A consumer brand sells 1:10 and 1:12 off-road model cars and has its parts made under contract. It needs a steering servo with an overload saver and a loose drag link, fitted to new cars and sold as a spare. Beginners hit kerbs: a knock at the wheels must not strip the servo, and the steering must come back to centre by itself.

The car's receiver holds the motor bridge and the position loop. The servo therefore takes motor power and returns its angle as a voltage. If a fault drives it too far, it must stop itself before its angle sensing is harmed. It steers all the time, but pushes fully only for moments.

The maker is a contract manufacturer with a toolroom, presses, machining, plastics, metal powder, casting, heat treatment, plating and assembly, and the usual suppliers of motors, electronics, springs and hardware.

| Need | Target or limit |
|---|---|
| Volume | 100,000 a year |
| Stall torque at 5 V | 0.22 N m |
| Push on the link before the saver gives | at least 15 N |
| Saver starts to give | by 20 N; yields at least 20° each way |
| Link travel, ±45° at the shaft | at least 16 mm |
| Speed, unloaded at 6 V | 60° in 0.15 s |
| Free play at the arm | at most 3° |
| Supply | 4.8–6 V reversing, 1 A at most; 3.3 V reference |
| Lead | 150 mm, five-way keyed plug, 2 mm pitch, leaving low at the output end |
| Mounting | four 4.8 mm holes on 43.5 × 7.8 mm, each open to the end by a 3.3 mm slot |
| Car's pocket | 38.5 × 16 mm, open at the lead, 23 mm deep below the mounting face |
| Above the mounting face | 27 mm at most; link line at 17–22 mm |
| Output shaft | upright, 6 mm off the middle of the mounting |
| Link | 45 mm between 4.8 mm balls; the car's ball has a level stud |
| Mass | at most 32 g |
| Use | outdoors, dust and grit, −5 to 50 °C |

## Design

**What the link asks for**

The arm length comes first, because torque, push and travel all meet there. Travel of 16 mm over ±45° needs a radius of at least 16 / (2 sin 45°) = 11.3 mm. A push of 15 N from 0.22 N m allows at most 14.7 mm. I take 13 mm, which gives 18.4 mm of travel and 0.22 / 0.013 = 17 N at stall.

A 12 × 12 mm brushed can motor suits a reversing bridge. It runs free at 18,000 rpm on 6 V, stalls at 1.9 mN m and 0.9 A, and gives about 1.6 mN m on 5 V. If the gears pass 65%, I need 0.22 / (0.0016 × 0.65) = 212:1.

**Fitting 215:1 over a motor**

Four spur stages, 8:41, 8:34, 8:29 and 11:30, give 215:1. Three stages of about 6:1 would save a gear. But a 48-tooth wheel inside a 16 mm pocket is limited to about module 0.28, and moulded shaft centres can be 0.065 mm out. My first mesh, at module 0.3, already has an estimated contact ratio of only 1.02 with its centres 0.1 mm too wide. I don't want the loaded meshes there too, so four stages let the modules grow from 0.3 to 0.4 towards the output.

Laid end to end, the five axes would span 3 × 7.3 + 8.45 = 30.4 mm. With a 6 mm motor radius and a 6.3 mm wheel radius added, that is 42.7 mm, too long for the pocket. So I fold the train. The first and third gears share a middle pin, and the second turns directly above the motor. Only three axes remain, at x = −6, 2.45 and 9.75 mm from the case's middle.

The motor stands upright, so every shaft is parallel. Lying down it would need an angled gear, and at 12 mm long and 12 mm across it would save no room. The second gear's pin cannot pass through the motor pinion, so it stands on a half-open hood over it, and the gear has a hollow hub that drops over the hood. Wheels that overlap lie 0.6 mm apart and float about 0.25 mm.

The 8.45 mm output centres let the third gear's wheel pass the output shaft with 0.14 mm to spare.

**Which teeth can be plastic**

At stall the last mesh carries 0.22 / 0.006 = 37 N. On a 2.4 mm face at module 0.4, with a form factor of 0.35, that is 110 MPa before the notch is counted. Damp glass-filled nylon is finished at about that stress. The third and output gears are therefore 42CrMo4. The third gear's pinion runs straight into its wheel, so a hob has nowhere to run out. At 100,000 a year I injection mould both in metal powder, then ream or grind the running surfaces.

The first gear sees little load and turns fast, so it is acetal, which hardly swells in damp. The second is PA6-GF30. The motor pinion is brass, hobbed and pressed on.

**Holding the shaft against a high push**

The link pulls 11.5 mm above the upper bearing, or 13 mm once the saver has climbed, and the two bearings are 13 mm apart. The saver's limit of 0.33 N m is 25 N at the ball with the arm square to the link, but 25.4 / cos 45° = 36 N with the arm at 45°, where I take the car's own steering stops to hold it. That loads the upper one with 36 × 26 / 13 = 72 N and the lower with 36 N. The teeth add 0.33 / 0.006 = 55 N, about half to each and nearly square to the link's pull, so I allow 90 N and 55 N. The upper is an oil-soaked sintered bronze bush, 90 / (4.8 × 1.7) = 11 MPa. The lower is a plain bore in the nylon deck, at about 9 MPa in such a knock.

The potentiometer sits under the shaft. Its flatted end enters a D hole, where two small ribs bite into the flat and take up the backlash. A lug on the output gear meets ribs in the cover at 90° each way, inside the potentiometer's 220°.

**A saver that comes home**

A friction clutch would protect the gears but lose centre at every kerb. I use two roof-shaped cams on a splined hub, with notches in the arm and a coil spring above. The arm turns and climbs.

The flanks rise 1.6 mm in 25°, about 45° at their 3.7 mm mean radius. With dry acetal on nylon at a friction of 0.2, or 11°, the spring still drives the arm back. At 12 N/mm the spring gives 2.7 × 12 = 32 N fitted and 52 N at full climb. The cams alone then let go at 32 × 3.7 × tan 56° = 175 N mm. With friction at the guide I expect 0.21 N m, or 16 N at the ball, rising to 0.33 N m at the stops.

The arm slides on a steel sleeve that reaches past the height of the ball, so the link cannot cock it. The saver screw clamps the sleeve, which fixes the spring's length. The guide is greased. The cams stay dry, because they lie open to grit.

The arm is cranked, which puts the ball 19.5 mm above the mounting face. It rises to 21.1 mm when the saver climbs. The ball's stud points up and the car's lies level, so the nylon link has its two eyes a quarter turn apart. Slides in the mould form the turned eye.

**Case, lead and assembly**

Two shells split lengthwise would cut every bearing in half. I stack three PA6-GF30 mouldings instead, with seams at 1.7 and 17.2 mm. The middle one holds the motor, the potentiometer and the lower ends of both pins. The top one holds the bush and the upper ends, set by two dowels. All have about 1 mm walls, and most of their deep faces have 0.5° of draft. Four 1.6 × 22 mm screws from below form their threads in the top cover.

Five cores end on a small board under the motor, which joins the motor's tags and the potentiometer's legs. The soft strain relief lets the lead slide through until the closing case squeezes it.

A jam, or a fault that holds the servo on its stops, puts up to 5.4 W into the motor and could cause burns or a fire. The motor's supply therefore runs through a small bimetal cut-out on the board. It stands 0.1 mm from the motor's can, with heat-conducting paste between, opens at 85 °C and closes again once it has cooled. A polymer fuse would be simpler, but its 0.3 Ω or more on top of the motor's 6.7 Ω would bring the stall torque down to 0.21 N m.

The motor and potentiometer go in from below with glue, then the board with its cut-out and made-up lead. From above come the first gear, the pins, the second gear, the output gear and the third gear, then the top cover. The bottom cover and screws close it, and the saver stacks on the shaft under one M2 screw. To reach the gears again, the saver comes off first and then the four screws. The glued and soldered motor is not meant to be changed.

**Check against the brief**

- Volume: met; the moulded, powder and turned pieces all suit 100,000 a year.
- Stall torque: 0.0016 × 215 × 0.65 = 0.22 N m. That only just reaches the 0.22 N m needed, on a guessed efficiency, so it isn't shown. The efficiency is to be tested; a lower one calls for a higher ratio.
- Push before the saver gives: 16 N with the arm square to the link, under the 20 N but too close to the 15 N to count as met; to be tested before the spring is settled, since it hangs on the cams' friction. At full lock it takes 16 / cos 45° = 23 N, so the 20 N limit is missed there. A softer spring is no cure, as it would give at 20 × cos 45° = 14 N with the arm square, under the 15 N needed; I therefore ask the buyer, before release, whether the 20 N must also hold at full lock. Yield is 25°, met.
- Return to centre: the flank angle allows it; to be tested with grit.
- Knocks: the saver yields up to 0.33 N m, but harder ones reach the gears. What the second gear's nylon teeth bear must be worked out, and compared with real kerb knocks; to be tested.
- Link travel: 18.4 mm against 16 mm, met.
- Speed: 18,000 / 215 = 84 rpm, or 0.12 s per 60° before friction. To be tested.
- Free play: about 2.2° estimated, 0.8° of it outside the position loop. To be tested.
- Supply: 0.9 A at a 6 V stall, within the 1 A. A sudden reversal at full speed can briefly draw nearly twice that, which misses the limit, so the car's bridge must brake first or limit the current; the buyer has yet to confirm that it can. The potentiometer draws 0.7 mA from the reference.
- Lead of 150 mm, five-way plug at 2 mm pitch, 4.8 mm mounting holes on 43.5 × 7.8 mm, shaft 6 mm off the middle and link of 45 mm: met as given.
- Pocket: 37.3 × 15.3 mm and 20.2 mm deep, with the strain relief standing 5.3 mm out through the opening for the lead. The pocket is 38.5 × 16 × 23 mm. Met.
- Above the mounting face: 24.4 mm of 27 mm; link line 19.5 to 21.1 mm, within 17–22 mm. Met.
- Self-stopping: met for the angle, at 90° each way; running into the stops at full speed is to be tested.
- Mass: 26 g estimated. The steel gears and the lead may add two or three grams, still under 32 g; to be weighed.
- Dust, −5 to 50 °C and steering all the time: to be tested, with the wear of brushes and potentiometer.

Some weak spots stay open. At a 5 V stall the saver already gives a couple of degrees, and at 6 V about ten. Past 25° its stops pass the rest of a knock to the gears. The spring reaches about 1,250 MPa at full lift, almost all that its preset wire bears, so its life under repeated knocks must be worked out with its supplier. The motor can hold only about a third of stall for long, and nothing in the servo limits its current, so in a lasting jam all hangs on the cut-out. The windings heat faster than the can that it feels, so before release it must be tested in a lasting 6 V stall at 50 °C; if they overheat first, the receiver must cut such a stall short. Once the cut-out opens, the car can't steer until the motor has cooled, so I ask the buyer whether the receiver can then stop the car. The case has lips but no seals, so it is no servo for puddles; if the buyer's outdoor use includes them, it needs seals.

design.py (build123d, millimetres) builds the pieces and their assembly, and ends with product, the parts list, where each made piece names the folder of its shop programs. Its other words: bodies: what moves as one, the first standing still; joins: how the copies of a body hold; joints: a tree, each at 0 in the pose drawn; stops: copies that meet at the end of a range; couples: gears, screws, belts and cables; followers: pushed along until they touch; springs: their two ends; cables: drawn only; order: each copy with the way it comes from, and how far; show: about six seconds of the product at work; beside: lies by the product; part_of: the larger machine; yearly: how many are made in a year; spec: the ratings, loads, sizes and flows of such a product; turn: leaves its place by turning; drives: what moves each axis; tools: tool points with their payload; tolerances: datums, sizes and fits that matter, by piece. Part 1 of 2:

FILE: design.py
"""Five-wire steering servo for model cars, with its spring saver and a loose drag link."""
import math

from build123d import *


DRAFT = 0.5
SLOPE = math.tan(math.radians(DRAFT))
UP = (Align.CENTER, Align.CENTER, Align.MIN)
DOWN = (Align.CENTER, Align.CENTER, Align.MAX)

# Case. Its three mouldings share one origin, the middle of the underside.
CASE_L, CASE_W, CORNER_R = 37, 15, 0.9
BASE_SEAM, SEAM = 1.7, 17.2
FLARE = (SEAM - BASE_SEAM) * SLOPE
WALL, COVER_WALL, DECK, RIB, ROOT_R, LEAD_IN = 1, 0.9, 1.1, 0.8, 0.3, 0.3
LIP_H, LIP_PLAY = 0.8, 0.1
DOWEL_X, DOWEL_D, DOWEL_L, DOWEL_PLAY, DOWEL_SLOT = 17, 1.4, 1.1, 0.03, 1.7
SCREW_X, SCREW_Y, POST_R = 16.7, 5.7, 1.7
SCREWS = [(sx * SCREW_X, sy * SCREW_Y) for sx in (-1, 1) for sy in (-1, 1)]
CASE_SCREW_D, CASE_SCREW_L, CASE_SCREW_PITCH, CASE_HEAD_D, CASE_HEAD_H = 1.6, 22, 0.6, 3, 0.9
SCREW_HOLE_D, PILOT_D, PILOT_TOP = 1.85, 1.35, 25.5
RECESS_H, RECESS_R, RECESS_X, RECESS_Y = 0.9, 1.6, 15.6, 4.6

# Top cover
EAR_SPAN, EAR_Z, EAR_T, EAR_R = 50, 20.2, 2.2, 0.7
STEP_X, STEP = 17.3, 0.08  # the corners under the ears stand back a little, where the mould's parting steps
MOUNT_X, MOUNT_Y, MOUNT_D, MOUNT_SLOT = 43.5, 7.8, 4.8, 3.3
SHOULDER_Z, SHOULDER_ANGLE, EDGE_R, FINE_R = 26.3, 15, 0.3, 0.15
LEDGE_Z, LEDGE_X, LEDGE_RUN = 29, 10.1, 0.7
ROOF_Z, ROOF_W, ROOF_FROM, ROOF_TO, ROOF_ANGLE = 29.5, 13.4, -13.7, 14.9, 55
BOSS_D, BOSS_Z = 12.5, 29.9
PANEL_X, PANEL_L, PANEL_RIM, PANEL_Z = 8, 8.6, 0.65, 30
DIMPLE_X, DIMPLE_D, DIMPLE_H, PIP_D, PIP_H = 6.4, 2.7, 0.4, 0.9, 0.2
CEILING = ROOF_Z - WALL

# Gear train, 215:1, in plastic-safe grease. Each mesh is a module, then teeth, profile shift, addendum and thinning (in modules) of pinion and wheel.
# At a 6 V stall the roots carry, notch included, 31 MPa in the acetal gear and 61 in the filled nylon one; the last mesh is steel
MESH_1 = 0.3, (8, 0.35, 1, 0), (41, -0.6, 0.98, 0.22)
MESH_2 = 0.35, (8, 0.45, 1.1, -0.24), (34, -0.7, 1.05, 0.3)
MESH_3 = 0.4, (8, 0.53, 1.02, -0.16), (29, -0.8, 0.97, 0.26)
MESH_4 = 0.4, (11, 0.7, 1.15, -0.36), (30, -0.2, 1.05, 0.38)
PRESSURE_ANGLE = 20
RATIOS = [wheel[0] / pinion[0] for _, pinion, wheel in (MESH_1, MESH_2, MESH_3, MESH_4)]
OUTPUT_X = -6
OUTPUT_CENTRES, IDLER_CENTRES = 8.45, 7.3
MIDDLE_X = OUTPUT_X + OUTPUT_CENTRES
MOTOR_X = MIDDLE_X + IDLER_CENTRES
DECK_Z, WHEEL_GAP, END_PLAY = 16.3, 0.6, 0.25  # wheels that overlap lie further apart than they can float
DECK_UNDER = DECK_Z - DECK
PIN_D, PIN_SEAT_D, GEAR_BORE, PIN_LEAD_IN = 1.2, 1.22, 1.23, 0.2  # the pins push in by hand, and the cover keeps them in
LONG_PIN_L, SHORT_PIN_L, PIN_TOP, PIN_BOSS_D, SHORT_BOSS_D = 14, 9, 28.7, 3, 2.6
PILOT_BOSS_D, NEST_H, NEST_RUN, NEST_PLAY, BAY_W, WELL_D, WELL_H = 2.7, 0.25, 0.8, 0.15, 13.1, 7, 0.25
GEAR_1_Z, GEAR_1_FACE = 16.6, 1
GEAR_2_Z, GEAR_2_FACE = GEAR_1_Z + GEAR_1_FACE + WHEEL_GAP, 2
CUP_D, CUP_BORE, CUP_DEPTH, CUP_H = 7.7, 6.1, 4, 5.1
OUTPUT_Z, OUTPUT_FACE, GROOVE_IN, GROOVE_OUT, GROOVE_H = GEAR_2_Z + GEAR_2_FACE + WHEEL_GAP, 2.4, 5, 8.6, 1.1
GEAR_3_Z, GEAR_3_FACE, DISH_D, DISH_H, FOOT_D, FOOT_H = OUTPUT_Z, 2.8, 7, 1.3, 2.1, 0.55
GEAR_3_H = OUTPUT_FACE + WHEEL_GAP + GEAR_3_FACE
GEAR_1_H, GEAR_2_H = GEAR_3_Z - FOOT_H - GEAR_1_Z, GEAR_3_Z + GEAR_3_H - GEAR_2_Z
LONG_SOCKET_Z, SHORT_SOCKET_Z = GEAR_3_Z + GEAR_3_H - DISH_H + END_PLAY, GEAR_2_Z + GEAR_2_H + END_PLAY
JOURNAL_D, JOURNAL_Z, JOURNAL_PLAY, BUSH_PLAY = 3.8, 14.3, 0.05, 0.04
SHAFT_D, SHAFT_TOP, GRIND_STOCK = 4.8, 33.7, 0.04
SPLINE_TEETH, SPLINE_ROOT, SPLINE_Z, SPLINE_GRIP = 20, 4.3, 30.1, 0.02
LUG_W, LUG_R, STOP_T = 2, 5.2, 1.8
BUSH_D, BUSH_L, BUSH_Z, BUSH_GRIP = 7.9, 1.7, 27.4, 0.07
HOOD_D, HOOD_BORE, HOOD_TOP_BORE, HOOD_CEILING, HOOD_OPEN = 5.4, 3.95, 3.6, 18.4, 0.5

# Motor, potentiometer and solder board
MOTOR_D, MOTOR_L, MOTOR_Z, NOSE_D, NOSE_H, NOSE_PLAY, TAIL_H = 12, 12, DECK_UNDER, 4, 0.9, 0.02, 0.7
MOTOR_SHAFT_D, PEG_D, PEG_R, TAG_Y, TAG_W, TAG_T = 1, 1, 4.2, 3.9, 0.9, 0.3
PINION_Z, PINION_H, PINION_BORE = DECK_Z, 1.8, MOTOR_SHAFT_D - 0.015
SEAT_PLAY, CRADLE_Z = 0.1, 9
POT_Z, POT_W, POT_H, POT_SEAT_H, POT_SHAFT_D, POT_FLAT, POT_SHAFT_TOP = JOURNAL_Z - RIB, 9, 4.5, 2, 2, 1.4, 18
DRIVE_PLAY, DRIVE_RIB_R, DRIVE_RIB_PITCH, DRIVE_BITE = 0.06, 0.25, 1.1, 0.045
LEG_D, LEG_X, LEG_PITCH = 0.6, OUTPUT_X + 3.8, 2.5
BOARD_T, BOARD_W, BOARD_FROM, BOARD_TO = 0.8, 11, -7, 14
BOARD_Z = MOTOR_Z - MOTOR_L - BOARD_T
SOLDER_Z = BOARD_Z - 0.7
TAIL_HOLE, TAG_HOLE, LEG_HOLE, CORE_HOLE, PAD_X, PAD_PITCH = 4.4, 1.1, 0.8, 0.7, -5.3, 2
PADS = [(PAD_X, k * PAD_PITCH) for k in range(-2, 3)]
LEGS = [(LEG_X, k * LEG_PITCH) for k in (-1, 0, 1)]
TAGS = [(MOTOR_X, side * TAG_Y) for side in (-1, 1)]
CUTOUT_T, CUTOUT_L, CUTOUT_H, CUTOUT_GAP = 1.1, 5.8, 3, 0.1  # the thermal cut-out stands beside the motor's can, with heat-conducting paste in the gap
CUTOUT_X = MOTOR_X - MOTOR_D / 2 - CUTOUT_GAP - CUTOUT_T / 2
CUTOUT_LEGS = [(CUTOUT_X, side * (CUTOUT_L + TAG_W) / 2) for side in (-1, 1)]

# Lead, strain relief and plug
CORE_D, LEAD_Z = 0.9, 3.5
COLOURS = ["brown", "yellow", "white", "red", "black"]
BOOT_L, BOOT_TIP, BOOT_ROOT, BOOT_R = 5.3, (5.7, 2.4), (5.8, 3), 0.4
FLANGE_AT, FLANGE_T, FLANGE, SHOULDER = 0.7, 1, (6.6, 4), (6.3, 3.4)
NOTCH_W, NOTCH_H, INNER_FLANGE_T = 5.8, 2.4, 1
NECK_H, SLOT_W, SLOT_H = 2.75, 4.6, 1  # the lead slides through the slot, and the shut case squeezes the neck onto it
END_WALL_X = -CASE_L / 2 - FLARE
PLUG_X, PLUG_Y, PLUG_PITCH, PLUG_W, PLUG_L, PLUG_H = -58, -3, 2, 11.8, 6.9, 4.5  # JST PH, five ways

# Saver
NEUTRAL, STEERED, TRAVEL = 270, -39, 90
ARM_ANGLE = NEUTRAL + STEERED
HUB_Z, HUB_D, HUB_NECK_D, HUB_TOP, HUB_PLAY = 30.3, 6.5, 6.2, 34.5, 0.2
RIM_Z, RIM_D, RIM_T = 31.4, 9.2, 1.2
SLEEVE_D, SLEEVE_BORE, SLEEVE_L, SLEEVE_PLAY = 3, 2.1, 10, 0.08
GUIDE_D, GUIDE_TOP, GUIDE_PLAY = 4.35, 41, 0.06  # the guide reaches past the height of the ball, so that the link cannot cock the arm
# The guide is greased; the cams, which lie open to grit, run dry. Pushed at the ball, the saver lets go at 0.21 N m, and its cams meet their stops at 0.33
CAM_Z, CAM_TOP, CAM_IN, CAM_D = RIM_Z + RIM_T, 36.5, 6.6, 8.4
SAVER_TURN, CAM_LIFT, CAM_HALF, CAM_TIP, NOTCH_TIP = 25, 1.6, 23, 3, 1.5  # the last three are half angles
BARREL_Z, BARREL_STEP, BARREL_TOP, BARREL_D, BAND_D, BAND_TOP_D = 32.75, 38.2, 41.3, 8.5, 8.75, 8.2
SPRING_Z, POCKET_D = 35.4, 6.5
SPRING_D, SPRING_WIRE = 6.3, 0.9
SPRING_COILS, SPRING_FREE = 3.5, 10.3
ARM_R, ARM_W, ARM_TOP, WEB_SINK = 13, 6.2, 40.3, 0.45
KNEE_X, KNEE_RUN, KNEE_R, FOOT_R = 5.4, 1.3, 1.4, 3.2
ARM_WALL = 1.2
TROUGH_W, TROUGH_R, RIB_R = 4.2, 0.9, 0.55
TIP_D, TIP_Z, TIP_TOP = 6.5, 31.6, 35.7
WASHER_D, WASHER_T, WASHER_Z = 8, 0.5, 43
SPRING_FITTED, SAVER_LIFT = WASHER_Z - SPRING_Z, round(WASHER_Z - BARREL_TOP, 2)
SAVER_HEAD_D, SAVER_HEAD_H = 3.8, 1.1
SLEEVE_Z, WASHER_BORE = WASHER_Z - SLEEVE_L, 2.2
SAVER_SCREW_D, SAVER_SCREW_L, SAVER_SCREW_PITCH, TAPPED_L, DRILLED_L = 2, 14, 0.4, 4.3, 5.2

# Ball stud, for the usual 4.8 mm (3/16 inch) ball cups of model cars
BALL_D, BALL_Z, STUD_TOP, STUD_NECK_D = 4.8, 4, 5.85, 3.1
STUD_FLANGE_D, STUD_RIM, STUD_CONE, HEX_MOUTH_D = 5.2, 0.3, 1.2, 2.5
HEX_AF = 2.05  # ISO 4762 socket for a 2 mm key: 2.04 once plated
STUD_THREAD, STUD_PITCH, STUD_L, STUD_LEAD_IN = 3, 0.5, 4.4, 0.35
RUN_OUT, SHANK_GRIP = 1, 0.1  # the thread runs out in a plain shank, which wedges in the cored mouth of the arm's hole and locks it
HEX_DEPTH, SOCKET_D, SOCKET_DEPTH = 1.8, 2.1, 2.2

# Drag link
LINK_L, EYE_D, EYE_FACE_D, EYE_T, CUP_PLAY = 45, 7, 6.4, 3.6, 0.05
MOUTH_D, LIPPED_MOUTH_D = 4.6, 4.5  # a whole rim has to stretch over the ball, two lips only bend their ring
SHANK_D, SHANK_END, LINK_NECK_D, BLEND_R, SCALLOP_ANGLE = 4.7, 6.6, 4.2, 2.5, 15
POCKETS, POCKET_PITCH, POCKET_RIB, POCKET_W = 3, 12.2, 0.8, 1.6
LINK_WEB = 1
LIP_NEAR, LIP_FAR = 2.2, 2.8  # the turned eye holds its ball by two lips a side, set crosswise, so that slides can leave it
LINK_AT, LINK_HEADING, LINK_ROLL = (17.5, -20), 41, -45


def polar(radius, angle):
    return radius * math.cos(math.radians(angle)), radius * math.sin(math.radians(angle))


def level(z):
    return Plane.XY.offset(z)


def rims(builder, z):
    """The full circles of a piece at that height."""
    return [e for e in builder.edges().filter_by(GeomType.CIRCLE) if e.is_closed and abs(e.arc_center.Z - z) < 0.01]


def spur(module, gear):
    """Involute teeth with round roots, the first one on +x."""
    count, shift, addendum, thinning = gear
    alpha = math.radians(PRESSURE_ANGLE)
    pitch = module * count / 2
    base, tip, root = pitch * math.cos(alpha), pitch + module * (shift + addendum), pitch + module * (shift - 1.25)
    start = max(base, root + module / 4)
    low, high = (math.sqrt(r ** 2 - base ** 2) for r in (start, tip))
    flank = [math.hypot(base, low + (high - low) * k / 4) for k in range(5)]

    def half(radius):
        roll = math.acos(min(base / radius, 1))
        return math.degrees((math.pi / 2 + 2 * shift * math.tan(alpha) - thinning) / count + math.tan(alpha) - alpha - math.tan(roll) + roll)

    step = 360 / count
    with BuildSketch() as teeth:
        with BuildLine():
            for at in (k * step for k in range(count)):
                for side in (-1, 1):
                    for radii in (flank[:3], flank[2:]):
                        ThreePointArc(*(polar(r, at + side * half(r)) for r in radii))
                ThreePointArc(*(polar(tip, at + side * half(tip)) for side in (-1, 0, 1)))
                ThreePointArc(polar(start, at + half(start)), polar(root, at + step / 2), polar(start, at + step - half(start)))
        make_face()
    return teeth.sketch


def meshed(angle, count, mate_count, toward):
    """The angle of a gear whose gap takes a tooth of its mate."""
    return (toward + 180 + 180 / mate_count - (angle - toward) * count / mate_count) % 360


def serration(play=0):
    """The output spline: 4.8 mm, 20 teeth."""
    step = 360 / SPLINE_TEETH
    corners = [(SHAFT_D, -0.12), (SHAFT_D, 0.12), (SPLINE_ROOT, 0.4), (SPLINE_ROOT, 0.6)]
    with BuildSketch() as spline:
        Polygon(*(polar((d + play) / 2, (k + share) * step) for k in range(SPLINE_TEETH) for d, share in corners), align=None)
    return spline.sketch


def flatted(play=0):
    """The D section of the potentiometer's shaft."""
    with BuildSketch() as section:
        Circle((POT_SHAFT_D + play) / 2)
        with Locations((POT_FLAT - (POT_SHAFT_D - play) / 2, 0)):
            Rectangle(POT_SHAFT_D, 2 * POT_SHAFT_D, align=(Align.MIN, Align.CENTER), mode=Mode.SUBTRACT)
    return section.sketch


def case_room(inset, low, high, post_r=POST_R):
    """The drafted inside of a case moulding, between its four screw posts."""
    top_r = post_r + (high - low) * SLOPE
    with BuildPart() as room:
        with BuildSketch(level(low)):
            Rectangle(CASE_L - 2 * inset, CASE_W - 2 * inset)
        extrude(amount=high - low, taper=DRAFT)
        with BuildSketch(level(high)):
            with GridLocations(2 * (SCREW_X + top_r), 2 * (SCREW_Y + top_r), 2, 2):
                RectangleRounded(4 * top_r, 4 * top_r, top_r)
        extrude(amount=low - high, taper=DRAFT, mode=Mode.SUBTRACT)
    return room.part


def shoulder_line(sink=0):
    """The side view of the top cover under its raised roof."""
    end, foot = CASE_L / 2 + 1, LEDGE_X + LEDGE_RUN
    height = lambda x: SHOULDER_Z - sink + (CASE_L / 2 - x) * math.tan(math.radians(SHOULDER_ANGLE))
    right = [(end, 0), (end, height(end)), (foot - sink, height(foot - sink)), (LEDGE_X - sink, LEDGE_Z - sink)]
    return right + [(-x, z) for x, z in reversed(right)]


def roof_line(sink=0):
    """The side view of the raised roof."""
    low = SHOULDER_Z - sink
    run, inset = (ROOF_Z - SHOULDER_Z) / math.tan(math.radians(ROOF_ANGLE)), sink / 2
    return [(ROOF_FROM + inset - run, low), (ROOF_TO - inset + run, low), (ROOF_TO - inset, ROOF_Z - sink), (ROOF_FROM + inset, ROOF_Z - sink)]


def make_top_cover():
    with BuildPart() as room:
        with BuildSketch(Plane.XZ):
            Polygon(*shoulder_line(COVER_WALL), align=None)
        extrude(amount=CASE_W / 2, both=True)
        with BuildSketch(Plane.XZ):
            Polygon(*roof_line(WALL), align=None)
        extrude(amount=ROOF_W / 2 - COVER_WALL, both=True)
        add(case_room(COVER_WALL, SEAM, ROOF_Z), mode=Mode.INTERSECT)
    with BuildPart() as cover:
        with BuildSketch(level(EAR_Z)):
            RectangleRounded(CASE_L, CASE_W, CORNER_R)
        extrude(amount=ROOF_Z - EAR_Z, taper=DRAFT)
        with BuildSketch(Plane.XZ):
            Polygon(*shoulder_line(), align=None)
        extrude(amount=CASE_W, both=True, mode=Mode.INTERSECT)
        crown = [e for e in cover.edges() if e.bounding_box().min.Z > SHOULDER_Z - 0.1]
        fillet([e for e in crown if e.bounding_box().size.Y < CASE_W / 2 or abs(e.center().X) > SCREW_X], EDGE_R)
        with BuildSketch(level(SEAM)):
            RectangleRounded(CASE_L - 2 * STEP, CASE_W - 2 * STEP, CORNER_R)
            Rectangle(2 * STEP_X, CASE_W)
        extrude(amount=EAR_Z - SEAM)
        # mounting ears, blended into the end walls, with their slotted holes
        with BuildPart() as ears:
            with BuildSketch(level(EAR_Z)):
                RectangleRounded(CASE_L, CASE_W, CORNER_R)
            extrude(amount=EAR_T + 2 * EDGE_R, taper=DRAFT)
            with Locations((0, 0, EAR_Z)):
                Box(2 * EAR_SPAN, 2 * CASE_W, EAR_T, align=UP)
            fillet([e for e in ears.edges().filter_by_position(Axis.Z, EAR_Z + EAR_T - 0.01, EAR_Z + EAR_T + 0.01) if e.length < CASE_L and abs(e.center().X) < CASE_L], EDGE_R)
            with BuildSketch(level(EAR_Z)):
                RectangleRounded(EAR_SPAN, CASE_W, EAR_R)
            extrude(amount=EAR_T + 2 * EDGE_R, taper=DRAFT, mode=Mode.INTERSECT)
        with BuildSketch(level(EAR_Z)):
            with GridLocations(MOUNT_X, MOUNT_Y, 2, 2):
                Circle(MOUNT_D / 2)
            with GridLocations(EAR_SPAN, MOUNT_Y, 2, 2):
                Rectangle(EAR_SPAN - MOUNT_X, MOUNT_SLOT)
        extrude(amount=EAR_T, mode=Mode.SUBTRACT)
        fillet([e for e in cover.edges() if e.bounding_box().size.Z > EAR_T - 0.1 and abs(e.center().X) > MOUNT_X / 2 and abs(e.center().Y) < (MOUNT_Y + MOUNT_SLOT) / 2 + 0.1], EDGE_R)
        # raised roof, round boss, and framed label panel with its dimple and pip
        with BuildPart() as roof:
            with BuildSketch(Plane.XZ):
                Polygon(*roof_line(), align=None)
            extrude(amount=ROOF_W / 2, both=True)
            fillet([e for e in roof.edges() if e.center().Z > SHOULDER_Z + 0.1], FINE_R)
        with Locations((OUTPUT_X, 0, ROOF_Z)):
            Cylinder(BOSS_D / 2, BOSS_Z - ROOF_Z, align=UP)
        fillet(rims(cover, BOSS_Z), FINE_R)
        with BuildSketch(level(LEDGE_Z)):
            with Locations((PANEL_X, 0)):
                RectangleRounded(PANEL_L, ROOF_W, EDGE_R)
                RectangleRounded(PANEL_L - 2 * PANEL_RIM, ROOF_W - 2 * PANEL_RIM, EDGE_R, mode=Mode.SUBTRACT)
        extrude(amount=PANEL_Z - LEDGE_Z)
        fillet(cover.edges().group_by(Axis.Z)[-1], FINE_R)
        dimple_r = (DIMPLE_D ** 2 / 4 + DIMPLE_H ** 2) / (2 * DIMPLE_H)
        with Locations((DIMPLE_X, 0, ROOF_Z - DIMPLE_H + dimple_r)):
            Sphere(dimple_r, rotation=(90, 0, 0), mode=Mode.SUBTRACT)
        with Locations((DIMPLE_X, 0, ROOF_Z - DIMPLE_H + PIP_H)):
            Cylinder(PIP_D / 2, DIMPLE_H, align=DOWN)
        add(room.part, mode=Mode.SUBTRACT)
        # bush seat, pin sockets and a pad under the dimple
        with Locations((OUTPUT_X, 0, BUSH_Z)):
            Cylinder(BUSH_D / 2 + COVER_WALL, CEILING - BUSH_Z, align=UP)
        with Locations((DIMPLE_X, 0, CEILING)):
            Cylinder(DIMPLE_D / 2, DIMPLE_H, align=DOWN)
        for x, z, d in ((MIDDLE_X, LONG_SOCKET_Z, PIN_BOSS_D), (MOTOR_X, SHORT_SOCKET_Z, SHORT_BOSS_D)):
            with Locations(Location((x, 0, z), (180, 0, 0))):
                Cylinder(d / 2, CEILING - z, align=DOWN)
                CounterSinkHole(PIN_SEAT_D / 2, PIN_SEAT_D / 2 + PIN_LEAD_IN, PIN_TOP + 0.15 - z, 90)
        # two dowels, on ribs of the end walls, set the cover's bearings over those of the deck
        with BuildPart() as dowels:
            with GridLocations(2 * DOWEL_X, 0, 2, 1):
                with Locations((0, 0, SEAM)):
                    Cylinder(DOWEL_D / 2, DOWEL_L, align=DOWN)
            chamfer(dowels.edges().group_by(Axis.Z)[0], LEAD_IN)
            with BuildSketch(level(SEAM)):
                with GridLocations(2 * DOWEL_X + WALL / 2, 0, 2, 1):
                    SlotOverall(DOWEL_D + WALL / 2 + 0.1, DOWEL_D + 0.1)
            extrude(amount=SHOULDER_Z - SEAM, taper=DRAFT)
        # the two ribs that stop the output gear's lug
        stop_z = OUTPUT_Z + OUTPUT_FACE + WHEEL_GAP
        with BuildSketch(level(stop_z)):
            with Locations((OUTPUT_X + (LUG_W + STOP_T) / 2, 0)):
                Rectangle(STOP_T, CASE_W - COVER_WALL)
                Rectangle(STOP_T, BUSH_D + 0.1, mode=Mode.SUBTRACT)
        extrude(amount=CEILING - stop_z)
        with Locations(Location((OUTPUT_X, 0, BUSH_Z), (180, 0, 0))):
            CounterSinkHole((BUSH_D - BUSH_GRIP) / 2, BUSH_D / 2 + 0.25, BUSH_L, 90)
        with Locations((OUTPUT_X, 0, BUSH_Z)):
            Cylinder(SHAFT_D / 2 + 0.2, BOSS_Z - BUSH_Z, align=UP, mode=Mode.SUBTRACT)
        # pilot holes of the case screws
        with Locations(*((x, y, SEAM) for x, y in SCREWS)):
            Cone(PILOT_D / 2 + 0.02, PILOT_D / 2 + 0.02 - (PILOT_TOP - SEAM) * SLOPE, PILOT_TOP - SEAM, align=UP, mode=Mode.SUBTRACT)
            Cone(CASE_SCREW_D / 2 + 0.1, PILOT_D / 2, 0.4, align=UP, mode=Mode.SUBTRACT)
    return cover.part


def make_middle_case():
    with BuildPart() as case:
        with BuildSketch(level(BASE_SEAM)):
            RectangleRounded(CASE_L + 2 * FLARE, CASE_W + 2 * FLARE, CORNER_R + FLARE)
        extrude(amount=SEAM - BASE_SEAM, taper=DRAFT)
        # everything from here on is inside
        add(case_room(WALL - FLARE, BASE_SEAM, DECK_UNDER), mode=Mode.SUBTRACT)
        fillet([e for e in case.edges() if abs(e.center().Z - DECK_UNDER) < 0.01], ROOT_R)
        # lips inside the top cover's walls, open at the dowels and beside the first gear
        lip_l, lip_w, tray_l = CASE_L - 2 * (COVER_WALL + LIP_PLAY), CASE_W - 2 * (COVER_WALL + LIP_PLAY), 2 * (SCREW_X - POST_R - 0.3)
        with BuildSketch(level(SEAM)):
            with GridLocations(lip_l - RIB, 0, 2, 1):
                Rectangle(RIB, 2 * (SCREW_Y - POST_R - 0.3))
            with GridLocations(0, lip_w - RIB, 1, 2):
                Rectangle(tray_l, RIB)
            Rectangle(CASE_L, 2 * DOWEL_D, mode=Mode.SUBTRACT)
            with Locations((-tray_l / 8, 0)):
                Rectangle(tray_l * 5 / 8, CASE_W, align=(Align.MIN, Align.CENTER), mode=Mode.SUBTRACT)
        extrude(amount=LIP_H)
        chamfer([e for e in case.edges().group_by(Axis.Z)[-1] if abs(e.center().X) > lip_l / 2 - 0.1 or abs(e.center().Y) > lip_w / 2 - 0.1], LEAD_IN)
        # the deck lies under the seam, and has a bay for the first gear, a well under that gear's gate, and a boss that centres it over the pin's seat
        with BuildSketch(level(SEAM)):
            RectangleRounded(tray_l, lip_w - 2 * RIB, RIB)
            with Locations((MIDDLE_X - NEST_RUN / 2, 0)):
                SlotOverall(BAY_W + NEST_RUN, BAY_W)
        extrude(amount=DECK_Z - SEAM, mode=Mode.SUBTRACT)
        with Locations((MIDDLE_X, 0, DECK_Z - WELL_H)):
            Cylinder(WELL_D / 2, WELL_H, align=UP, mode=Mode.SUBTRACT)
            Cylinder(PILOT_BOSS_D / 2, GEAR_1_Z + NEST_H - DECK_Z + WELL_H, align=UP)
        chamfer(rims(case, GEAR_1_Z + NEST_H), 0.1)
        # a hole and a slot for the top cover's dowels
        with BuildSketch(level(SEAM)):
            with Locations((-DOWEL_X, 0)):
                Circle((DOWEL_D + DOWEL_PLAY) / 2)
            with Locations((DOWEL_X, 0)):
                SlotOverall(DOWEL_SLOT, DOWEL_D + DOWEL_PLAY)
        extrude(amount=-DOWEL_L - 0.1, mode=Mode.SUBTRACT)
        # the hood that carries the short pin over the motor pinion
        with BuildSketch(level(DECK_Z)):
            with Locations((MOTOR_X, 0)):
                Circle(HOOD_D / 2)
            with Locations((MOTOR_X - HOOD_OPEN, 0)):
                Rectangle(HOOD_D, HOOD_D, align=(Align.MAX, Align.CENTER), mode=Mode.SUBTRACT)
        extrude(amount=HOOD_CEILING + WALL - DECK_Z)
        with Locations((MOTOR_X, 0, HOOD_CEILING)):
            Cone(PIN_BOSS_D / 2 + 0.05, PIN_BOSS_D / 2, GEAR_2_Z + CUP_DEPTH - HOOD_CEILING, align=UP)
        # motor seat: a cross wall and three ribs round its can, a peg that clocks it, a bore for its nose; beside it the middle pin's boss
        cradle = MOTOR_D / 2 + SEAT_PLAY / 2
        with BuildSketch(level(DECK_UNDER)):
            with Locations((MOTOR_X - cradle - WALL / 2, 0)):
                Rectangle(WALL, CASE_W - WALL)
            with Locations(*((MOTOR_X, side * (cradle + WALL / 2)) for side in (-1, 1))):
                Rectangle(PEG_D, WALL)
            with Locations((MOTOR_X + cradle, 0)):
                Rectangle((CASE_L - WALL) / 2 - MOTOR_X - cradle, PEG_D, align=(Align.MIN, Align.CENTER))
        extrude(amount=DECK_UNDER - CRADLE_Z, dir=(0, 0, -1), taper=DRAFT)
        with BuildSketch(level(DECK_UNDER)):
            with Locations((MIDDLE_X, 0)):
                Circle(PIN_BOSS_D / 2)
            with Locations((MOTOR_X - cradle - 0.2, 0)):
                Rectangle(PIN_BOSS_D, PIN_BOSS_D, align=(Align.MIN, Align.CENTER), mode=Mode.SUBTRACT)
        extrude(amount=PIN_TOP - LONG_PIN_L - RIB - DECK_UNDER)
        with Locations((MOTOR_X + PEG_R, 0, MOTOR_Z)):
            Cone(PEG_D / 2 - 0.15, PEG_D / 2 - 0.05, 0.7, align=DOWN)
        with Locations(Location((MOTOR_X, 0, MOTOR_Z), (180, 0, 0))):
            CounterSinkHole((NOSE_D + NOSE_PLAY) / 2, NOSE_D / 2 + LEAD_IN, DECK, 90)
        with Locations((MOTOR_X, 0, DECK_Z)):
            Cone(HOOD_BORE / 2, HOOD_TOP_BORE / 2, HOOD_CEILING - DECK_Z, align=UP, mode=Mode.SUBTRACT)
        # square seat of the potentiometer; the boss of the output's lower bearing and its four ribs take its face
        seat_w = POT_W + SEAT_PLAY
        with BuildSketch(level(POT_Z)):
            with Locations((OUTPUT_X, 0)):
                RectangleRounded(seat_w + 2 * RIB, seat_w + 2 * RIB, RIB)
                Rectangle(seat_w, seat_w, mode=Mode.SUBTRACT)
        extrude(amount=-POT_SEAT_H)
        mouth = next(f for f in case.faces().filter_by(Plane.XY) if abs(f.center().Z - POT_Z + POT_SEAT_H) < 0.01)
        chamfer(mouth.inner_wires()[0].edges(), LEAD_IN)
        with BuildSketch(level(POT_Z)):
            with Locations((OUTPUT_X, 0)):
                RectangleRounded(seat_w + 2 * RIB, seat_w + 2 * RIB, RIB)
                Rectangle(seat_w, seat_w, mode=Mode.SUBTRACT)
                Circle(JOURNAL_D / 2 + WALL)
                Rectangle(seat_w, RIB)
                Rectangle(RIB, seat_w)
        extrude(amount=DECK_UNDER - POT_Z, taper=-DRAFT)
        with Locations((OUTPUT_X, 0, DECK_Z)):
            CounterSinkHole((JOURNAL_D + JOURNAL_PLAY) / 2, JOURNAL_D / 2 + 0.2, DECK_Z - JOURNAL_Z, 90)
            Hole(POT_SHAFT_D / 2 + 0.2, DECK_Z - POT_Z)
        # blind pin seats
        for x, z, length in ((MIDDLE_X, GEAR_1_Z + NEST_H, LONG_PIN_L), (MOTOR_X, GEAR_2_Z + CUP_DEPTH, SHORT_PIN_L)):
            with Locations((x, 0, z)):
                CounterSinkHole(PIN_SEAT_D / 2, PIN_SEAT_D / 2 + PIN_LEAD_IN, z - PIN_TOP + length, 90)
        # screw ways, cored from both ends
        half = (SEAM - BASE_SEAM) / 2
        with Locations(*((x, y, BASE_SEAM + half) for x, y in SCREWS)):
            Cone(SCREW_HOLE_D / 2, SCREW_HOLE_D / 2 + half * SLOPE, half, align=UP, mode=Mode.SUBTRACT)
            Cone(SCREW_HOLE_D / 2 + half * SLOPE, SCREW_HOLE_D / 2, half, align=DOWN, mode=Mode.SUBTRACT)
        # notch for the strain relief
        with Locations((END_WALL_X, 0, BASE_SEAM)):
            Box(3 * WALL, NOTCH_W, LEAD_Z + NOTCH_H / 2 - BASE_SEAM, align=UP, mode=Mode.SUBTRACT)
    return case.part


def make_bottom_cover():
    with BuildPart() as cover:
        with BuildSketch(level(BASE_SEAM)):
            RectangleRounded(CASE_L + 2 * FLARE, CASE_W + 2 * FLARE, CORNER_R + FLARE)
        extrude(amount=BASE_SEAM, dir=(0, 0, -1), taper=2)
        # locating lips, the tongue under the strain relief, the tray, and two stops just under the board
        inset = WALL - FLARE + LIP_PLAY
        lip_l, lip_w, pad_r = CASE_L - 2 * inset, CASE_W - 2 * inset, RECESS_R + RIB
        with BuildSketch(level(WALL)):
            with GridLocations(0, lip_w - RIB, 1, 2):
                Rectangle(2 * (SCREW_X - pad_r), RIB)
            with Locations(((lip_l - RIB) / 2, 0)):
                Rectangle(RIB, 2 * (SCREW_Y - pad_r))
        lips = extrude(amount=BASE_SEAM + LIP_H - WALL, mode=Mode.PRIVATE)
        add(mirror(case_room(inset, -BASE_SEAM, -WALL, pad_r), Plane.XY, mode=Mode.PRIVATE), mode=Mode.SUBTRACT)
        add(lips)
        chamfer([e for e in cover.edges().group_by(Axis.Z)[-1] if abs(e.center().X) > lip_l / 2 - 0.1 or abs(e.center().Y) > lip_w / 2 - 0.1], LEAD_IN)
        with Locations((END_WALL_X + WALL / 2, 0, BASE_SEAM)):
            Box(WALL, NOTCH_W - 0.2, LEAD_Z - NOTCH_H / 2 - BASE_SEAM, align=UP)
        with Locations(((LEG_X + CUTOUT_X) / 2, 0, WALL)):  # clear of the soldered legs
            with GridLocations(0, BOARD_W / 2, 1, 2):
                Cylinder(RIB, BOARD_Z - 0.3 - WALL, align=UP)
        # corner recesses for the screw heads
        with BuildSketch():
            with Locations(*SCREWS):
                Circle(RECESS_R)
            with GridLocations(2 * (RECESS_X + 2), 2 * (RECESS_Y + 2), 2, 2):
                Rectangle(4, 4)
        extrude(amount=RECESS_H, mode=Mode.SUBTRACT)
        with Locations(*SCREWS):
            Cylinder(SCREW_HOLE_D / 2, BASE_SEAM, align=UP, mode=Mode.SUBTRACT)
    return cover.part


def make_motor_pinion():
    with BuildPart() as pinion:
        extrude(spur(MESH_1[0], MESH_1[1]), PINION_H)
        Hole(PINION_BORE / 2)
    return pinion.part


def make_gear_1():
    with BuildPart() as gear:
        extrude(spur(MESH_1[0], MESH_1[2]), GEAR_1_FACE)
        extrude(spur(MESH_2[0], MESH_2[1]), GEAR_1_H)
        # a nest drops over the deck's boss, and a lead-in takes the pin from above
        Cylinder((PILOT_BOSS_D + NEST_PLAY) / 2, NEST_H, align=UP, mode=Mode.SUBTRACT)
        with Locations((0, 0, GEAR_1_H)):
            CounterSinkHole(GEAR_BORE / 2, GEAR_BORE / 2 + 0.15, GEAR_1_H, 60)
    return gear.part


def make_gear_2():
    with BuildPart() as gear:
        extrude(spur(MESH_2[0], MESH_2[2]), GEAR_2_FACE)
        Cone(CUP_D / 2 + 0.05, CUP_D / 2, CUP_H, align=UP)
        fillet(gear.edges().group_by(Axis.Z)[-1], 0.6)
        extrude(spur(MESH_3[0], MESH_3[1]), GEAR_2_H)
        Cone(CUP_BORE / 2, CUP_BORE / 2 - 0.05, CUP_DEPTH, align=UP, mode=Mode.SUBTRACT)
        fillet([e for z in (GEAR_2_FACE, CUP_DEPTH) for e in rims(gear, z)], ROOT_R)
        with Locations(Location((0, 0, CUP_DEPTH), (180, 0, 0))):
            CounterSinkHole(GEAR_BORE / 2, GEAR_BORE / 2 + PIN_LEAD_IN, GEAR_2_H, 60)
    return gear.part


def make_gear_3(bore=GEAR_BORE):  # its origin is the underside of its pinion
    with BuildPart() as gear:
        extrude(spur(MESH_4[0], MESH_4[1]), GEAR_3_H)
        extrude(level(GEAR_3_H - GEAR_3_FACE) * spur(MESH_3[0], MESH_3[2]), GEAR_3_FACE)
        # the cover's pin socket reaches down into a dish
        with Locations((0, 0, GEAR_3_H)):
            Cylinder(DISH_D / 2, DISH_H, align=DOWN, mode=Mode.SUBTRACT)
        fillet(rims(gear, GEAR_3_H - DISH_H), ROOT_R)
        # its foot stands on the first gear
        with Locations(Location((0, 0, -FOOT_H), (180, 0, 0))):
            Cylinder(FOOT_D / 2, FOOT_H, align=DOWN)
            CounterSinkHole(bore / 2, GEAR_BORE / 2 + 0.12, GEAR_3_H, 60)
    return gear.part


def make_output_gear(finished=True):  # its origin is the underside of its wheel
    top, spline_z, sleeve_z, lug_top, foot = (z - OUTPUT_Z for z in (SHAFT_TOP, SPLINE_Z, SLEEVE_Z, BUSH_Z - END_PLAY, JOURNAL_Z))
    stock = 0 if finished else GRIND_STOCK
    with BuildPart() as gear:
        extrude(level(spline_z) * serration(), top - spline_z)
        with Locations((0, 0, spline_z)):
            Cone(SHAFT_D / 2 + top - spline_z - LEAD_IN, SHAFT_D / 2 - LEAD_IN, top - spline_z, align=UP, mode=Mode.INTERSECT)
        Cylinder(SHAFT_D / 2 + stock, spline_z, align=UP)
        Cylinder(SHAFT_D / 2 + GRIND_STOCK, lug_top, align=UP)
        extrude(spur(MESH_4[0], MESH_4[2]), OUTPUT_FACE)
        # stop lug, which points away from the third gear at neutral; its top takes the lift, under the bush
        with BuildSketch(level(OUTPUT_FACE)):
            Rectangle(LUG_R, LUG_W, align=(Align.MIN, Align.CENTER), rotation=180 - NEUTRAL)
        extrude(amount=lug_top - OUTPUT_FACE, taper=DRAFT)
        with BuildSketch():
            Circle(GROOVE_OUT / 2)
            Circle(GROOVE_IN / 2, mode=Mode.SUBTRACT)
        extrude(amount=GROOVE_H, mode=Mode.SUBTRACT)
        # journal, which runs in the deck
        Cylinder(JOURNAL_D / 2 + stock, -foot, align=DOWN)
        Cone(JOURNAL_D / 2 + GRIND_STOCK, JOURNAL_D / 2 + 2 * GRIND_STOCK, OUTPUT_Z - DECK_Z - END_PLAY, align=DOWN)
        fillet([*rims(gear, GROOVE_H), min(rims(gear, 0), key=lambda e: e.radius)], ROOT_R)
        chamfer(rims(gear, foot), 0.2)
        # D hole; two ribs bite into the flat of the potentiometer's plastic shaft, so that the feedback has no backlash
        with BuildSketch(level(foot)):
            add(flatted(DRIVE_PLAY))
            with Locations((POT_FLAT - POT_SHAFT_D / 2 - DRIVE_BITE + DRIVE_RIB_R, 0)):
                with GridLocations(0, DRIVE_RIB_PITCH, 1, 2):
                    Circle(DRIVE_RIB_R, mode=Mode.SUBTRACT)
        extrude(amount=POT_SHAFT_TOP + 0.4 - JOURNAL_Z, mode=Mode.SUBTRACT)
        # seat of the guide sleeve, and the thread of the saver's screw
        with Locations((0, 0, top)):
            CounterSinkHole((SLEEVE_D + SLEEVE_PLAY) / 2, SLEEVE_D / 2 + 0.12, top - sleeve_z, 60)
        if finished:
            with Locations((0, 0, sleeve_z)):
                Hole(SAVER_SCREW_D / 2, TAPPED_L)
                Hole((SAVER_SCREW_D - SAVER_SCREW_PITCH) / 2, DRILLED_L)
    return gear.part


def make_output_bush():
    with BuildPart() as bush:
        Cylinder(BUSH_D / 2, BUSH_L, align=UP)
        Hole((SHAFT_D + BUSH_PLAY) / 2)
    return bush.part


def cams(origin, half, tip, inner_d, outer_d):
    """Two roof-shaped cams on the x axis, for a piece whose origin is at that height. Their flanks are helical, so that they bear
    on their whole face at any lift; their upright sides are the saver's stops."""
    flank_z = lambda angle: CAM_TOP - origin - (angle - CAM_TIP) * CAM_LIFT / SAVER_TURN
    wedge = lambda side, angle: [polar(side * r, way * angle) for r, way in ((inner_d / 3, -1), (outer_d, -1), (outer_d, 1), (inner_d / 3, 1))]
    with BuildPart() as pair:
        for side in (-1, 1):
            with BuildSketch(level(CAM_Z - origin)):
                Polygon(*wedge(side, half), align=None)
            extrude(amount=flank_z(half) - CAM_Z + origin)
            for angle in (half + (tip - half) * k / 4 for k in range(5)):
                with BuildSketch(level(flank_z(angle))):
                    Polygon(*wedge(side, angle), align=None)
            loft()
        Cylinder(outer_d / 2, 2 * CAM_TOP, mode=Mode.INTERSECT)
        Cylinder(inner_d / 2, 2 * CAM_TOP, mode=Mode.SUBTRACT)
    return pair.part


def cam_notches():
    """The room in the arm, wider than the cams by the saver's travel to each side."""
    return cams(BARREL_Z, CAM_HALF + SAVER_TURN, NOTCH_TIP, HUB_NECK_D + HUB_PLAY / 2, CAM_D + 0.5)


def make_saver_hub():
    with BuildPart() as hub:
        Cylinder(HUB_D / 2, RIM_Z - HUB_Z, align=UP)
        with Locations((0, 0, RIM_Z - HUB_Z)):
            Cylinder(RIM_D / 2, RIM_T, align=UP)
        fillet(rims(hub, CAM_Z - HUB_Z), EDGE_R)
        fillet(min(rims(hub, RIM_Z - HUB_Z), key=lambda e: e.radius), ROOT_R)
        # cams, which stand clear of the spring above the neck; splined socket, and the way for the guide sleeve
        Cylinder(HUB_NECK_D / 2, HUB_TOP - HUB_Z, align=UP)
        add(cams(HUB_Z, CAM_HALF, CAM_TIP, HUB_NECK_D - 1, CAM_D))
        with Locations((0, 0, HUB_TOP - HUB_Z)):
            Cylinder(CAM_IN / 2, CAM_TOP - HUB_TOP, align=UP, mode=Mode.SUBTRACT)
        extrude(serration(-SPLINE_GRIP), SHAFT_TOP - HUB_Z, mode=Mode.SUBTRACT)
        Hole(SLEEVE_D / 2 + 0.1)
    return hub.part


def arm_side(sink=0):
    """The side view of the cranked arm; its origin is the underside of the barrel."""
    top, low, knee = ARM_TOP - BARREL_Z - sink, TIP_TOP - BARREL_Z - sink, KNEE_X - sink
    with BuildSketch(Plane.XZ) as side:
        Polygon((0, 0), (ARM_R, 0), (ARM_R, low), (knee + KNEE_RUN, low), (knee, top), (0, top), align=None)
        fillet(side.vertices().group_by(Axis.Y)[-1].sort_by(Axis.X)[-1], KNEE_R)
        fillet([v for v in side.vertices() if abs(v.X - knee - KNEE_RUN) < 0.01], FOOT_R)
    return side.sketch


def make_saver_arm(stud_hole=STUD_THREAD):
    step, top, tip_z, tip_top = (z - BARREL_Z for z in (BARREL_STEP, BARREL_TOP, TIP_Z, TIP_TOP))
    lengthwise = lambda part: [e for e in part.edges() if 0.1 < e.center().X < ARM_R - 0.1 and 0.1 < e.center().Z < top and e.bounding_box().size.Y < 0.5]
    # the crank: a shallow trough between two rounded ribs
    with BuildPart() as web:
        extrude(arm_side(), ARM_W / 2, both=True)
        with BuildSketch():
            Rectangle(3 * ARM_R, ARM_W)
        extrude(amount=top, taper=DRAFT, mode=Mode.INTERSECT)
        fillet(lengthwise(web), RIB_R)
        with BuildPart(mode=Mode.SUBTRACT) as trough:
            Box(ARM_R, TROUGH_W, 2 * top, align=(Align.MIN, Align.CENTER, Align.MIN))
            extrude(arm_side(WEB_SINK), ARM_W, both=True, mode=Mode.SUBTRACT)
            fillet(lengthwise(trough), TROUGH_R)
        fillet([e for e in lengthwise(web) if TROUGH_W / 2 - 0.2 < abs(e.center().Y) < TROUGH_W / 2], RIB_R)
    with BuildPart() as arm:
        with Locations((ARM_R, 0)):
            Cone(TIP_D / 2, TIP_D / 2 - tip_top * SLOPE, tip_top, align=UP)
            Cylinder(TIP_D / 2, -tip_z, align=DOWN)
        fillet(arm.edges().group_by(Axis.Z)[-1], EDGE_R)
        with Locations((0, 0, step)):
            Cone(BAND_D / 2, BAND_TOP_D / 2, top - step, align=UP)
            Cone(BARREL_D / 2 - step * SLOPE, BARREL_D / 2, step, align=DOWN)
        fillet(arm.edges().group_by(Axis.Z)[-1], 0.2)
        add(web.part)
        # spring pocket round the guide, room for the hub, cam notches and the coring under the arm
        with Locations((0, 0, SPRING_Z - BARREL_Z)):
            Cone(POCKET_D / 2, POCKET_D / 2 + (BARREL_TOP - SPRING_Z) * SLOPE, BARREL_TOP - SPRING_Z, align=UP, mode=Mode.SUBTRACT)
            Cone(GUIDE_D / 2, GUIDE_D / 2 - (GUIDE_TOP - SPRING_Z) * SLOPE, GUIDE_TOP - SPRING_Z, align=UP)
        Cylinder((HUB_NECK_D + HUB_PLAY) / 2, HUB_TOP + 0.15 - BARREL_Z, align=UP, mode=Mode.SUBTRACT)
        with Locations(Location((0, 0, HUB_TOP + 0.15 - BARREL_Z), (180, 0, 0))):
            CounterSinkHole((SLEEVE_D + GUIDE_PLAY) / 2, SLEEVE_D / 2 + LEAD_IN, GUIDE_TOP - HUB_TOP, 90)
        add(cam_notches(), mode=Mode.SUBTRACT)
        with BuildSketch():
            with Locations((CAM_D / 2 + 1.2, 0)):
                RectangleRounded(ARM_R - TIP_D / 2 - CAM_D / 2 - 1.4, ARM_W - 2 * ARM_WALL, 0.6, align=(Align.MIN, Align.CENTER))
        extrude(amount=tip_top - WEB_SINK - ARM_WALL, mode=Mode.SUBTRACT)
        with Locations((ARM_R, 0, tip_top)):
            Hole((STUD_THREAD - SHANK_GRIP) / 2, RUN_OUT)
            Hole(stud_hole / 2, tip_top - tip_z)
    return arm.part


def make_saver_spring():
    with BuildPart() as spring:
        Cylinder(SPRING_D / 2, SPRING_FITTED, align=UP)
        Hole(SPRING_D / 2 - SPRING_WIRE)
    return spring.part


def make_saver_washer():
    with BuildPart() as washer:
        Cylinder(WASHER_D / 2, WASHER_T, align=UP)
        Hole(WASHER_BORE / 2)
    return washer.part


def make_guide_sleeve():
    with BuildPart() as sleeve:
        Cylinder(SLEEVE_D / 2, SLEEVE_L, align=UP)
        chamfer(sleeve.edges().filter_by(GeomType.CIRCLE), 0.05)
        Hole(SLEEVE_BORE / 2)
    return sleeve.part


def make_ball_stud():
    ball, neck, shank = BALL_D / 2, STUD_NECK_D / 2, STUD_THREAD / 2
    under, crown = BALL_Z - math.sqrt(ball ** 2 - neck ** 2), math.sqrt(ball ** 2 - (STUD_TOP - BALL_Z) ** 2)
    with BuildPart() as stud:
        with BuildSketch(Plane.XZ):
            with BuildLine():
                Polyline((crown, STUD_TOP), (0, STUD_TOP), (0, -STUD_L), (shank - STUD_LEAD_IN, -STUD_L), (shank, STUD_LEAD_IN - STUD_L),
                         (shank, 0), (STUD_FLANGE_D / 2, 0), (STUD_FLANGE_D / 2, STUD_RIM), (neck, STUD_CONE), (neck, under))
                ThreePointArc((neck, under), (ball, BALL_Z), (crown, STUD_TOP))
            make_face()
        revolve(axis=Axis.Z)
        # socket for a 2 mm hexagon key, over its drilled chip room
        with BuildSketch(level(STUD_TOP)):
            RegularPolygon(HEX_AF / 2, 6, major_radius=False)
        extrude(amount=-HEX_DEPTH, mode=Mode.SUBTRACT)
        with Locations((0, 0, STUD_TOP)):
            CounterSinkHole(SOCKET_D / 2, HEX_MOUTH_D / 2, SOCKET_DEPTH, 90)
        with Locations((0, 0, STUD_TOP - SOCKET_DEPTH)):
            Cone(0, SOCKET_D / 2, 0.6, align=DOWN, mode=Mode.SUBTRACT)
    return stud.part


def ball_seat(mouth_d):
    """The room for a ball in an eye, with a lead-in at each mouth."""
    seat, mouth, face = (BALL_D + CUP_PLAY) / 2, mouth_d / 2, EYE_T / 2
    waist = math.sqrt(seat ** 2 - mouth ** 2)
    with BuildPart() as cup:
        with BuildSketch(Plane.XZ):
            with BuildLine():
                ThreePointArc((mouth, -waist), (seat, 0), (mouth, waist))
                Polyline((mouth, waist), (mouth, face - 0.5), (seat + 0.1, face), (0, face), (0, -face), (seat + 0.1, -face), (mouth, 0.5 - face), (mouth, -waist))
            make_face()
        revolve(axis=Axis.Z)
    return cup.part


def neck_blend(half):
    """Three points of the arc that leads a neck of that half width into the link's eye on +x."""
    reach = EYE_D / 2 - 0.05 + BLEND_R
    sweep = math.degrees(math.acos((half + BLEND_R) / reach))
    centre = Vector(LINK_L / 2 - polar(reach, sweep)[1], half + BLEND_R)
    return [centre + Vector(polar(BLEND_R, share * sweep - 90)) for share in (0, 0.5, 1)]

def make_drag_link():
    seat, face = (BALL_D + CUP_PLAY) / 2, EYE_T / 2
    with BuildPart() as eye:
        with BuildSketch(Plane.XZ):
            with BuildLine():
                ThreePointArc((EYE_FACE_D / 2, -face), (EYE_D / 2, 0), (EYE_FACE_D / 2, face))
                Polyline((EYE_FACE_D / 2, face), (0, face), (0, -face), (EYE_FACE_D / 2, -face))
            make_face()
        revolve(axis=Axis.Z)
        fillet(eye.edges().filter_by(Plane.XY), EDGE_R)
    with BuildPart() as lipped_cup:
        add(ball_seat(LIPPED_MOUTH_D))
        for way, band, keep in ((1, LIP_NEAR, Mode.SUBTRACT), (-1, LIP_FAR, Mode.INTERSECT)):
            with BuildSketch():
                Circle(seat + 0.03)
                Rectangle(EYE_D, band, mode=keep)
            extrude(amount=way * face)
    ends = Location((-LINK_L / 2, 0, 0)), Location((LINK_L / 2, 0, 0), (90, 0, 0))
    shank = LINK_L / 2 - SHANK_END
    with BuildPart() as link:
        with BuildSketch():
            with BuildLine():
                blend = neck_blend(LINK_NECK_D / 2)
                Polyline(blend[2], (blend[2].X, 0), (-blend[2].X, 0), (-blend[2].X, blend[2].Y))
                Line((-shank, SHANK_D / 2), (shank, SHANK_D / 2))
                end = [*Polyline((shank, SHANK_D / 2), (shank + 0.5, LINK_NECK_D / 2), blend[0]).edges(), ThreePointArc(*blend)]
                mirror(end, Plane.YZ)
            make_face()
        revolve(axis=Axis.X)
        # the flats of the pockets, which sweep up into the turned eye
        with BuildSketch(Plane.XZ):
            with BuildLine():
                blend = neck_blend(face - 0.05)
                Polyline(blend[2], (LINK_L / 2, blend[2].Y), (LINK_L / 2, 0), (-LINK_L / 2, 0), (-LINK_L / 2, blend[0].Y), blend[0])
                ThreePointArc(*blend)
            make_face()
            mirror(about=Plane.XZ)
        extrude(amount=EYE_D, both=True, mode=Mode.INTERSECT)
        # the neck runs out into the faces of the turned eye
        with BuildSketch():
            for side in (-1, 1):
                rise = (SHANK_END - EYE_D / 2) * math.tan(math.radians(SCALLOP_ANGLE))
                run_out = [(LINK_L / 2, face - 0.1), (LINK_L / 2, SHANK_D), (shank, face - 0.1 + rise), (LINK_L / 2 - EYE_D / 2, face - 0.1)]
                Polygon(*[(x, side * y) for x, y in run_out][::side], align=None)
        extrude(amount=EYE_D, both=True, mode=Mode.SUBTRACT)
        for end, socket in zip(ends, (ball_seat(MOUTH_D), lipped_cup.part)):
            with Locations(end):
                add(eye.part)
                add(socket, mode=Mode.SUBTRACT)
        for turn in (0, 180):
            with BuildSketch(Plane(Rotation(turn, 0, 0)).offset(LINK_WEB / 2)):
                with GridLocations(POCKET_PITCH, 0, POCKETS, 1):
                    RectangleRounded(POCKET_PITCH - POCKET_RIB, POCKET_W, 0.5)
            extrude(amount=face, mode=Mode.SUBTRACT)
    return link.part


def lead_way():
    """The slot of the strain relief, with a funnel at its inner end."""
    mouth = WALL + 0.05 + INNER_FLANGE_T
    with BuildPart() as way:
        for x, flare in ((-BOOT_L, 0), (mouth - 2 * LEAD_IN, 0), (mouth, 2 * LEAD_IN)):
            with BuildSketch(Plane.YZ.offset(x)):
                SlotOverall(SLOT_W + flare, SLOT_H + flare)
        loft(ruled=True)
    return way.part


def make_strain_relief():
    """Its origin is where the lead meets the outside of the case; the lead leaves toward -x."""
    across = lambda x: Plane.YZ.offset(x)
    with BuildPart() as boot:
        for x, size in ((-BOOT_L, BOOT_TIP), (-FLANGE_AT - FLANGE_T, BOOT_ROOT)):
            with BuildSketch(across(x)):
                RectangleRounded(*size, BOOT_R)
        loft()
        with BuildSketch(across(-FLANGE_AT)):
            RectangleRounded(*FLANGE, 2 * BOOT_R)
        extrude(amount=-FLANGE_T)
        fillet([e for f in boot.faces().filter_by(Plane.YZ) for e in f.outer_wire().edges()], BOOT_R / 2)
        with BuildSketch(across(0)):
            RectangleRounded(*SHOULDER, BOOT_R)
        extrude(amount=-FLANGE_AT)
        # neck and inner flange
        with BuildSketch(across(0)):
            RectangleRounded(NOTCH_W, NECK_H, BOOT_R)
        extrude(amount=WALL + 0.05)
        with BuildSketch(across(WALL + 0.05)):
            RectangleRounded(*FLANGE, 2 * BOOT_R)
        extrude(amount=INNER_FLANGE_T)
        add(lead_way(), mode=Mode.SUBTRACT)
    return boot.part


def make_solder_board():
    with BuildPart() as board:
        with BuildSketch():
            with Locations(((BOARD_FROM + BOARD_TO) / 2, 0)):
                RectangleRounded(BOARD_TO - BOARD_FROM, BOARD_W, 1)
            for places, d in (([(MOTOR_X, 0)], TAIL_HOLE), (TAGS + CUTOUT_LEGS, TAG_HOLE), (LEGS, LEG_HOLE), (PADS, CORE_HOLE)):
                with Locations(*places):
                    Circle(d / 2, mode=Mode.SUBTRACT)
        extrude(amount=BOARD_T)
    return board.part


def make_thermal_cutout():  # its origin is the middle of its underside, on the board
    with BuildPart() as cutout:
        Box(CUTOUT_T, CUTOUT_L, CUTOUT_H, align=UP)
        with Locations((0, 0, CUTOUT_H / 2)):
            with GridLocations(0, CUTOUT_L + TAG_W, 1, 2):
                Box(TAG_T, TAG_W, CUTOUT_H / 2 + BOARD_Z + BOARD_T - SOLDER_Z, align=DOWN)
    return cutout.part


def make_motor():  # its origin is the middle of its front face
    with BuildPart() as can:
        Cylinder(MOTOR_D / 2, MOTOR_L, align=DOWN)
        fillet(can.edges().group_by(Axis.Z)[-1], 0.5)
        Cylinder(NOSE_D / 2, NOSE_H, align=UP)
        # the step of its brush cap, its rear bearing and its two tags
        with BuildSketch(level(-MOTOR_L)):
            Circle(MOTOR_D / 2)
            Circle(MOTOR_D / 2 - 0.4, mode=Mode.SUBTRACT)
        extrude(amount=1, mode=Mode.SUBTRACT)
        with Locations((0, 0, -MOTOR_L)):
            Cylinder(NOSE_D / 2, TAIL_H, align=DOWN)
            with GridLocations(0, 2 * TAG_Y, 1, 2):
                Box(TAG_W, TAG_T, MOTOR_Z - MOTOR_L - SOLDER_Z, align=DOWN)
        with Locations((PEG_R, 0)):
            Hole(PEG_D / 2, 1)
        with GridLocations(0, 2 * TAG_Y, 1, 2):
            Hole(PEG_D / 2 + 0.2, 1)
        with Locations((0, 0, NOSE_H)):
            Hole(MOTOR_SHAFT_D / 2 + 0.02, NOSE_H + MOTOR_L)
    return can.part


def make_motor_rotor():
    with BuildPart() as rotor:
        with Locations((0, 0, -MOTOR_L)):
            Cylinder(MOTOR_SHAFT_D / 2, MOTOR_L + PINION_Z + PINION_H - MOTOR_Z, align=UP)
        chamfer(rotor.edges().group_by(Axis.Z)[-1], 0.15)
    return rotor.part


def make_potentiometer():  # its origin is the middle of its front face
    with BuildPart() as pot:
        with BuildSketch():
            RectangleRounded(POT_W, POT_W, 0.6)
        extrude(amount=-POT_H)
        with Locations(*((x - OUTPUT_X, y, -POT_H) for x, y in LEGS)):
            Cylinder(LEG_D / 2, POT_Z - POT_H - SOLDER_Z, align=DOWN)
        Hole(POT_SHAFT_D / 2 + 0.02, POT_H - 1)
    return pot.part


def make_potentiometer_shaft():
    with BuildPart() as shaft:
        extrude(flatted(), POT_SHAFT_TOP - POT_Z)
        chamfer(shaft.edges().group_by(Axis.Z)[-1], 0.3)
        with Locations((0, 0, 1 - POT_H)):
            Cylinder(POT_SHAFT_D / 2, POT_H - 1 + JOURNAL_Z - 0.4 - POT_Z, align=UP)
    return shaft.part


def make_pin(length):
    with BuildPart() as pin:
        Cylinder(PIN_D / 2, length, align=DOWN)
        chamfer(pin.edges().filter_by(GeomType.CIRCLE), 0.15)
    return pin.part


def make_screw(d, length, head_d, head_h):
    with BuildPart() as screw:
        Cylinder(head_d / 2, head_h, align=UP)
        fillet(screw.edges().group_by(Axis.Z)[-1], head_h / 2)
        Cylinder(d / 2, length, align=DOWN)
        chamfer(screw.edges().group_by(Axis.Z)[0], d / 5)
        for plane in (Plane.XZ, Plane.YZ):
            with BuildSketch(plane):
                Polygon((-0.3 * head_d, head_h), (-0.1 * head_d, 0.15 * head_h), (0.1 * head_d, 0.15 * head_h), (0.3 * head_d, head_h), align=None)
            extrude(amount=0.07 * head_d, both=True, mode=Mode.SUBTRACT)
    return screw.part


def make_plug():  # its origin is on the floor, where the cores go in
    with BuildPart() as plug:
        Box(PLUG_L, PLUG_W - 1.2, PLUG_H - 1, align=(Align.MAX, Align.CENTER, Align.MIN))
        Box(1.2, PLUG_W, PLUG_H, align=(Align.MAX, Align.CENTER, Align.MIN))
        with GridLocations(0, 3 * PLUG_PITCH, 1, 2):
            Box(PLUG_L - 1, 0.8, PLUG_H, align=(Align.MAX, Align.CENTER, Align.MIN))
        for x, size in ((0, 1.4), (-PLUG_L, 0.8)):
            with Locations((x, 0, (PLUG_H - 1) / 2)):
                with GridLocations(0, PLUG_PITCH, 1, len(COLOURS)):
                    Box(3, size, size, mode=Mode.SUBTRACT)
    return plug.part


GEAR_3_ANGLE = meshed(ARM_ANGLE, MESH_4[2][0], MESH_4[1][0], 0)
GEAR_2_ANGLE = meshed(GEAR_3_ANGLE, MESH_3[2][0], MESH_3[1][0], 0)
GEAR_1_ANGLE = meshed(GEAR_2_ANGLE, MESH_2[2][0], MESH_2[1][0], 180)
PINION_ANGLE = meshed(GEAR_1_ANGLE, MESH_1[2][0], MESH_1[1][0], 0)
STUD_X, STUD_Y = OUTPUT_X + polar(ARM_R, ARM_ANGLE)[0], polar(ARM_R, ARM_ANGLE)[1]
BALL = [STUD_X, STUD_Y, TIP_TOP + BALL_Z]


def on_output(z):
    return Location((OUTPUT_X, 0, z), (0, 0, ARM_ANGLE))
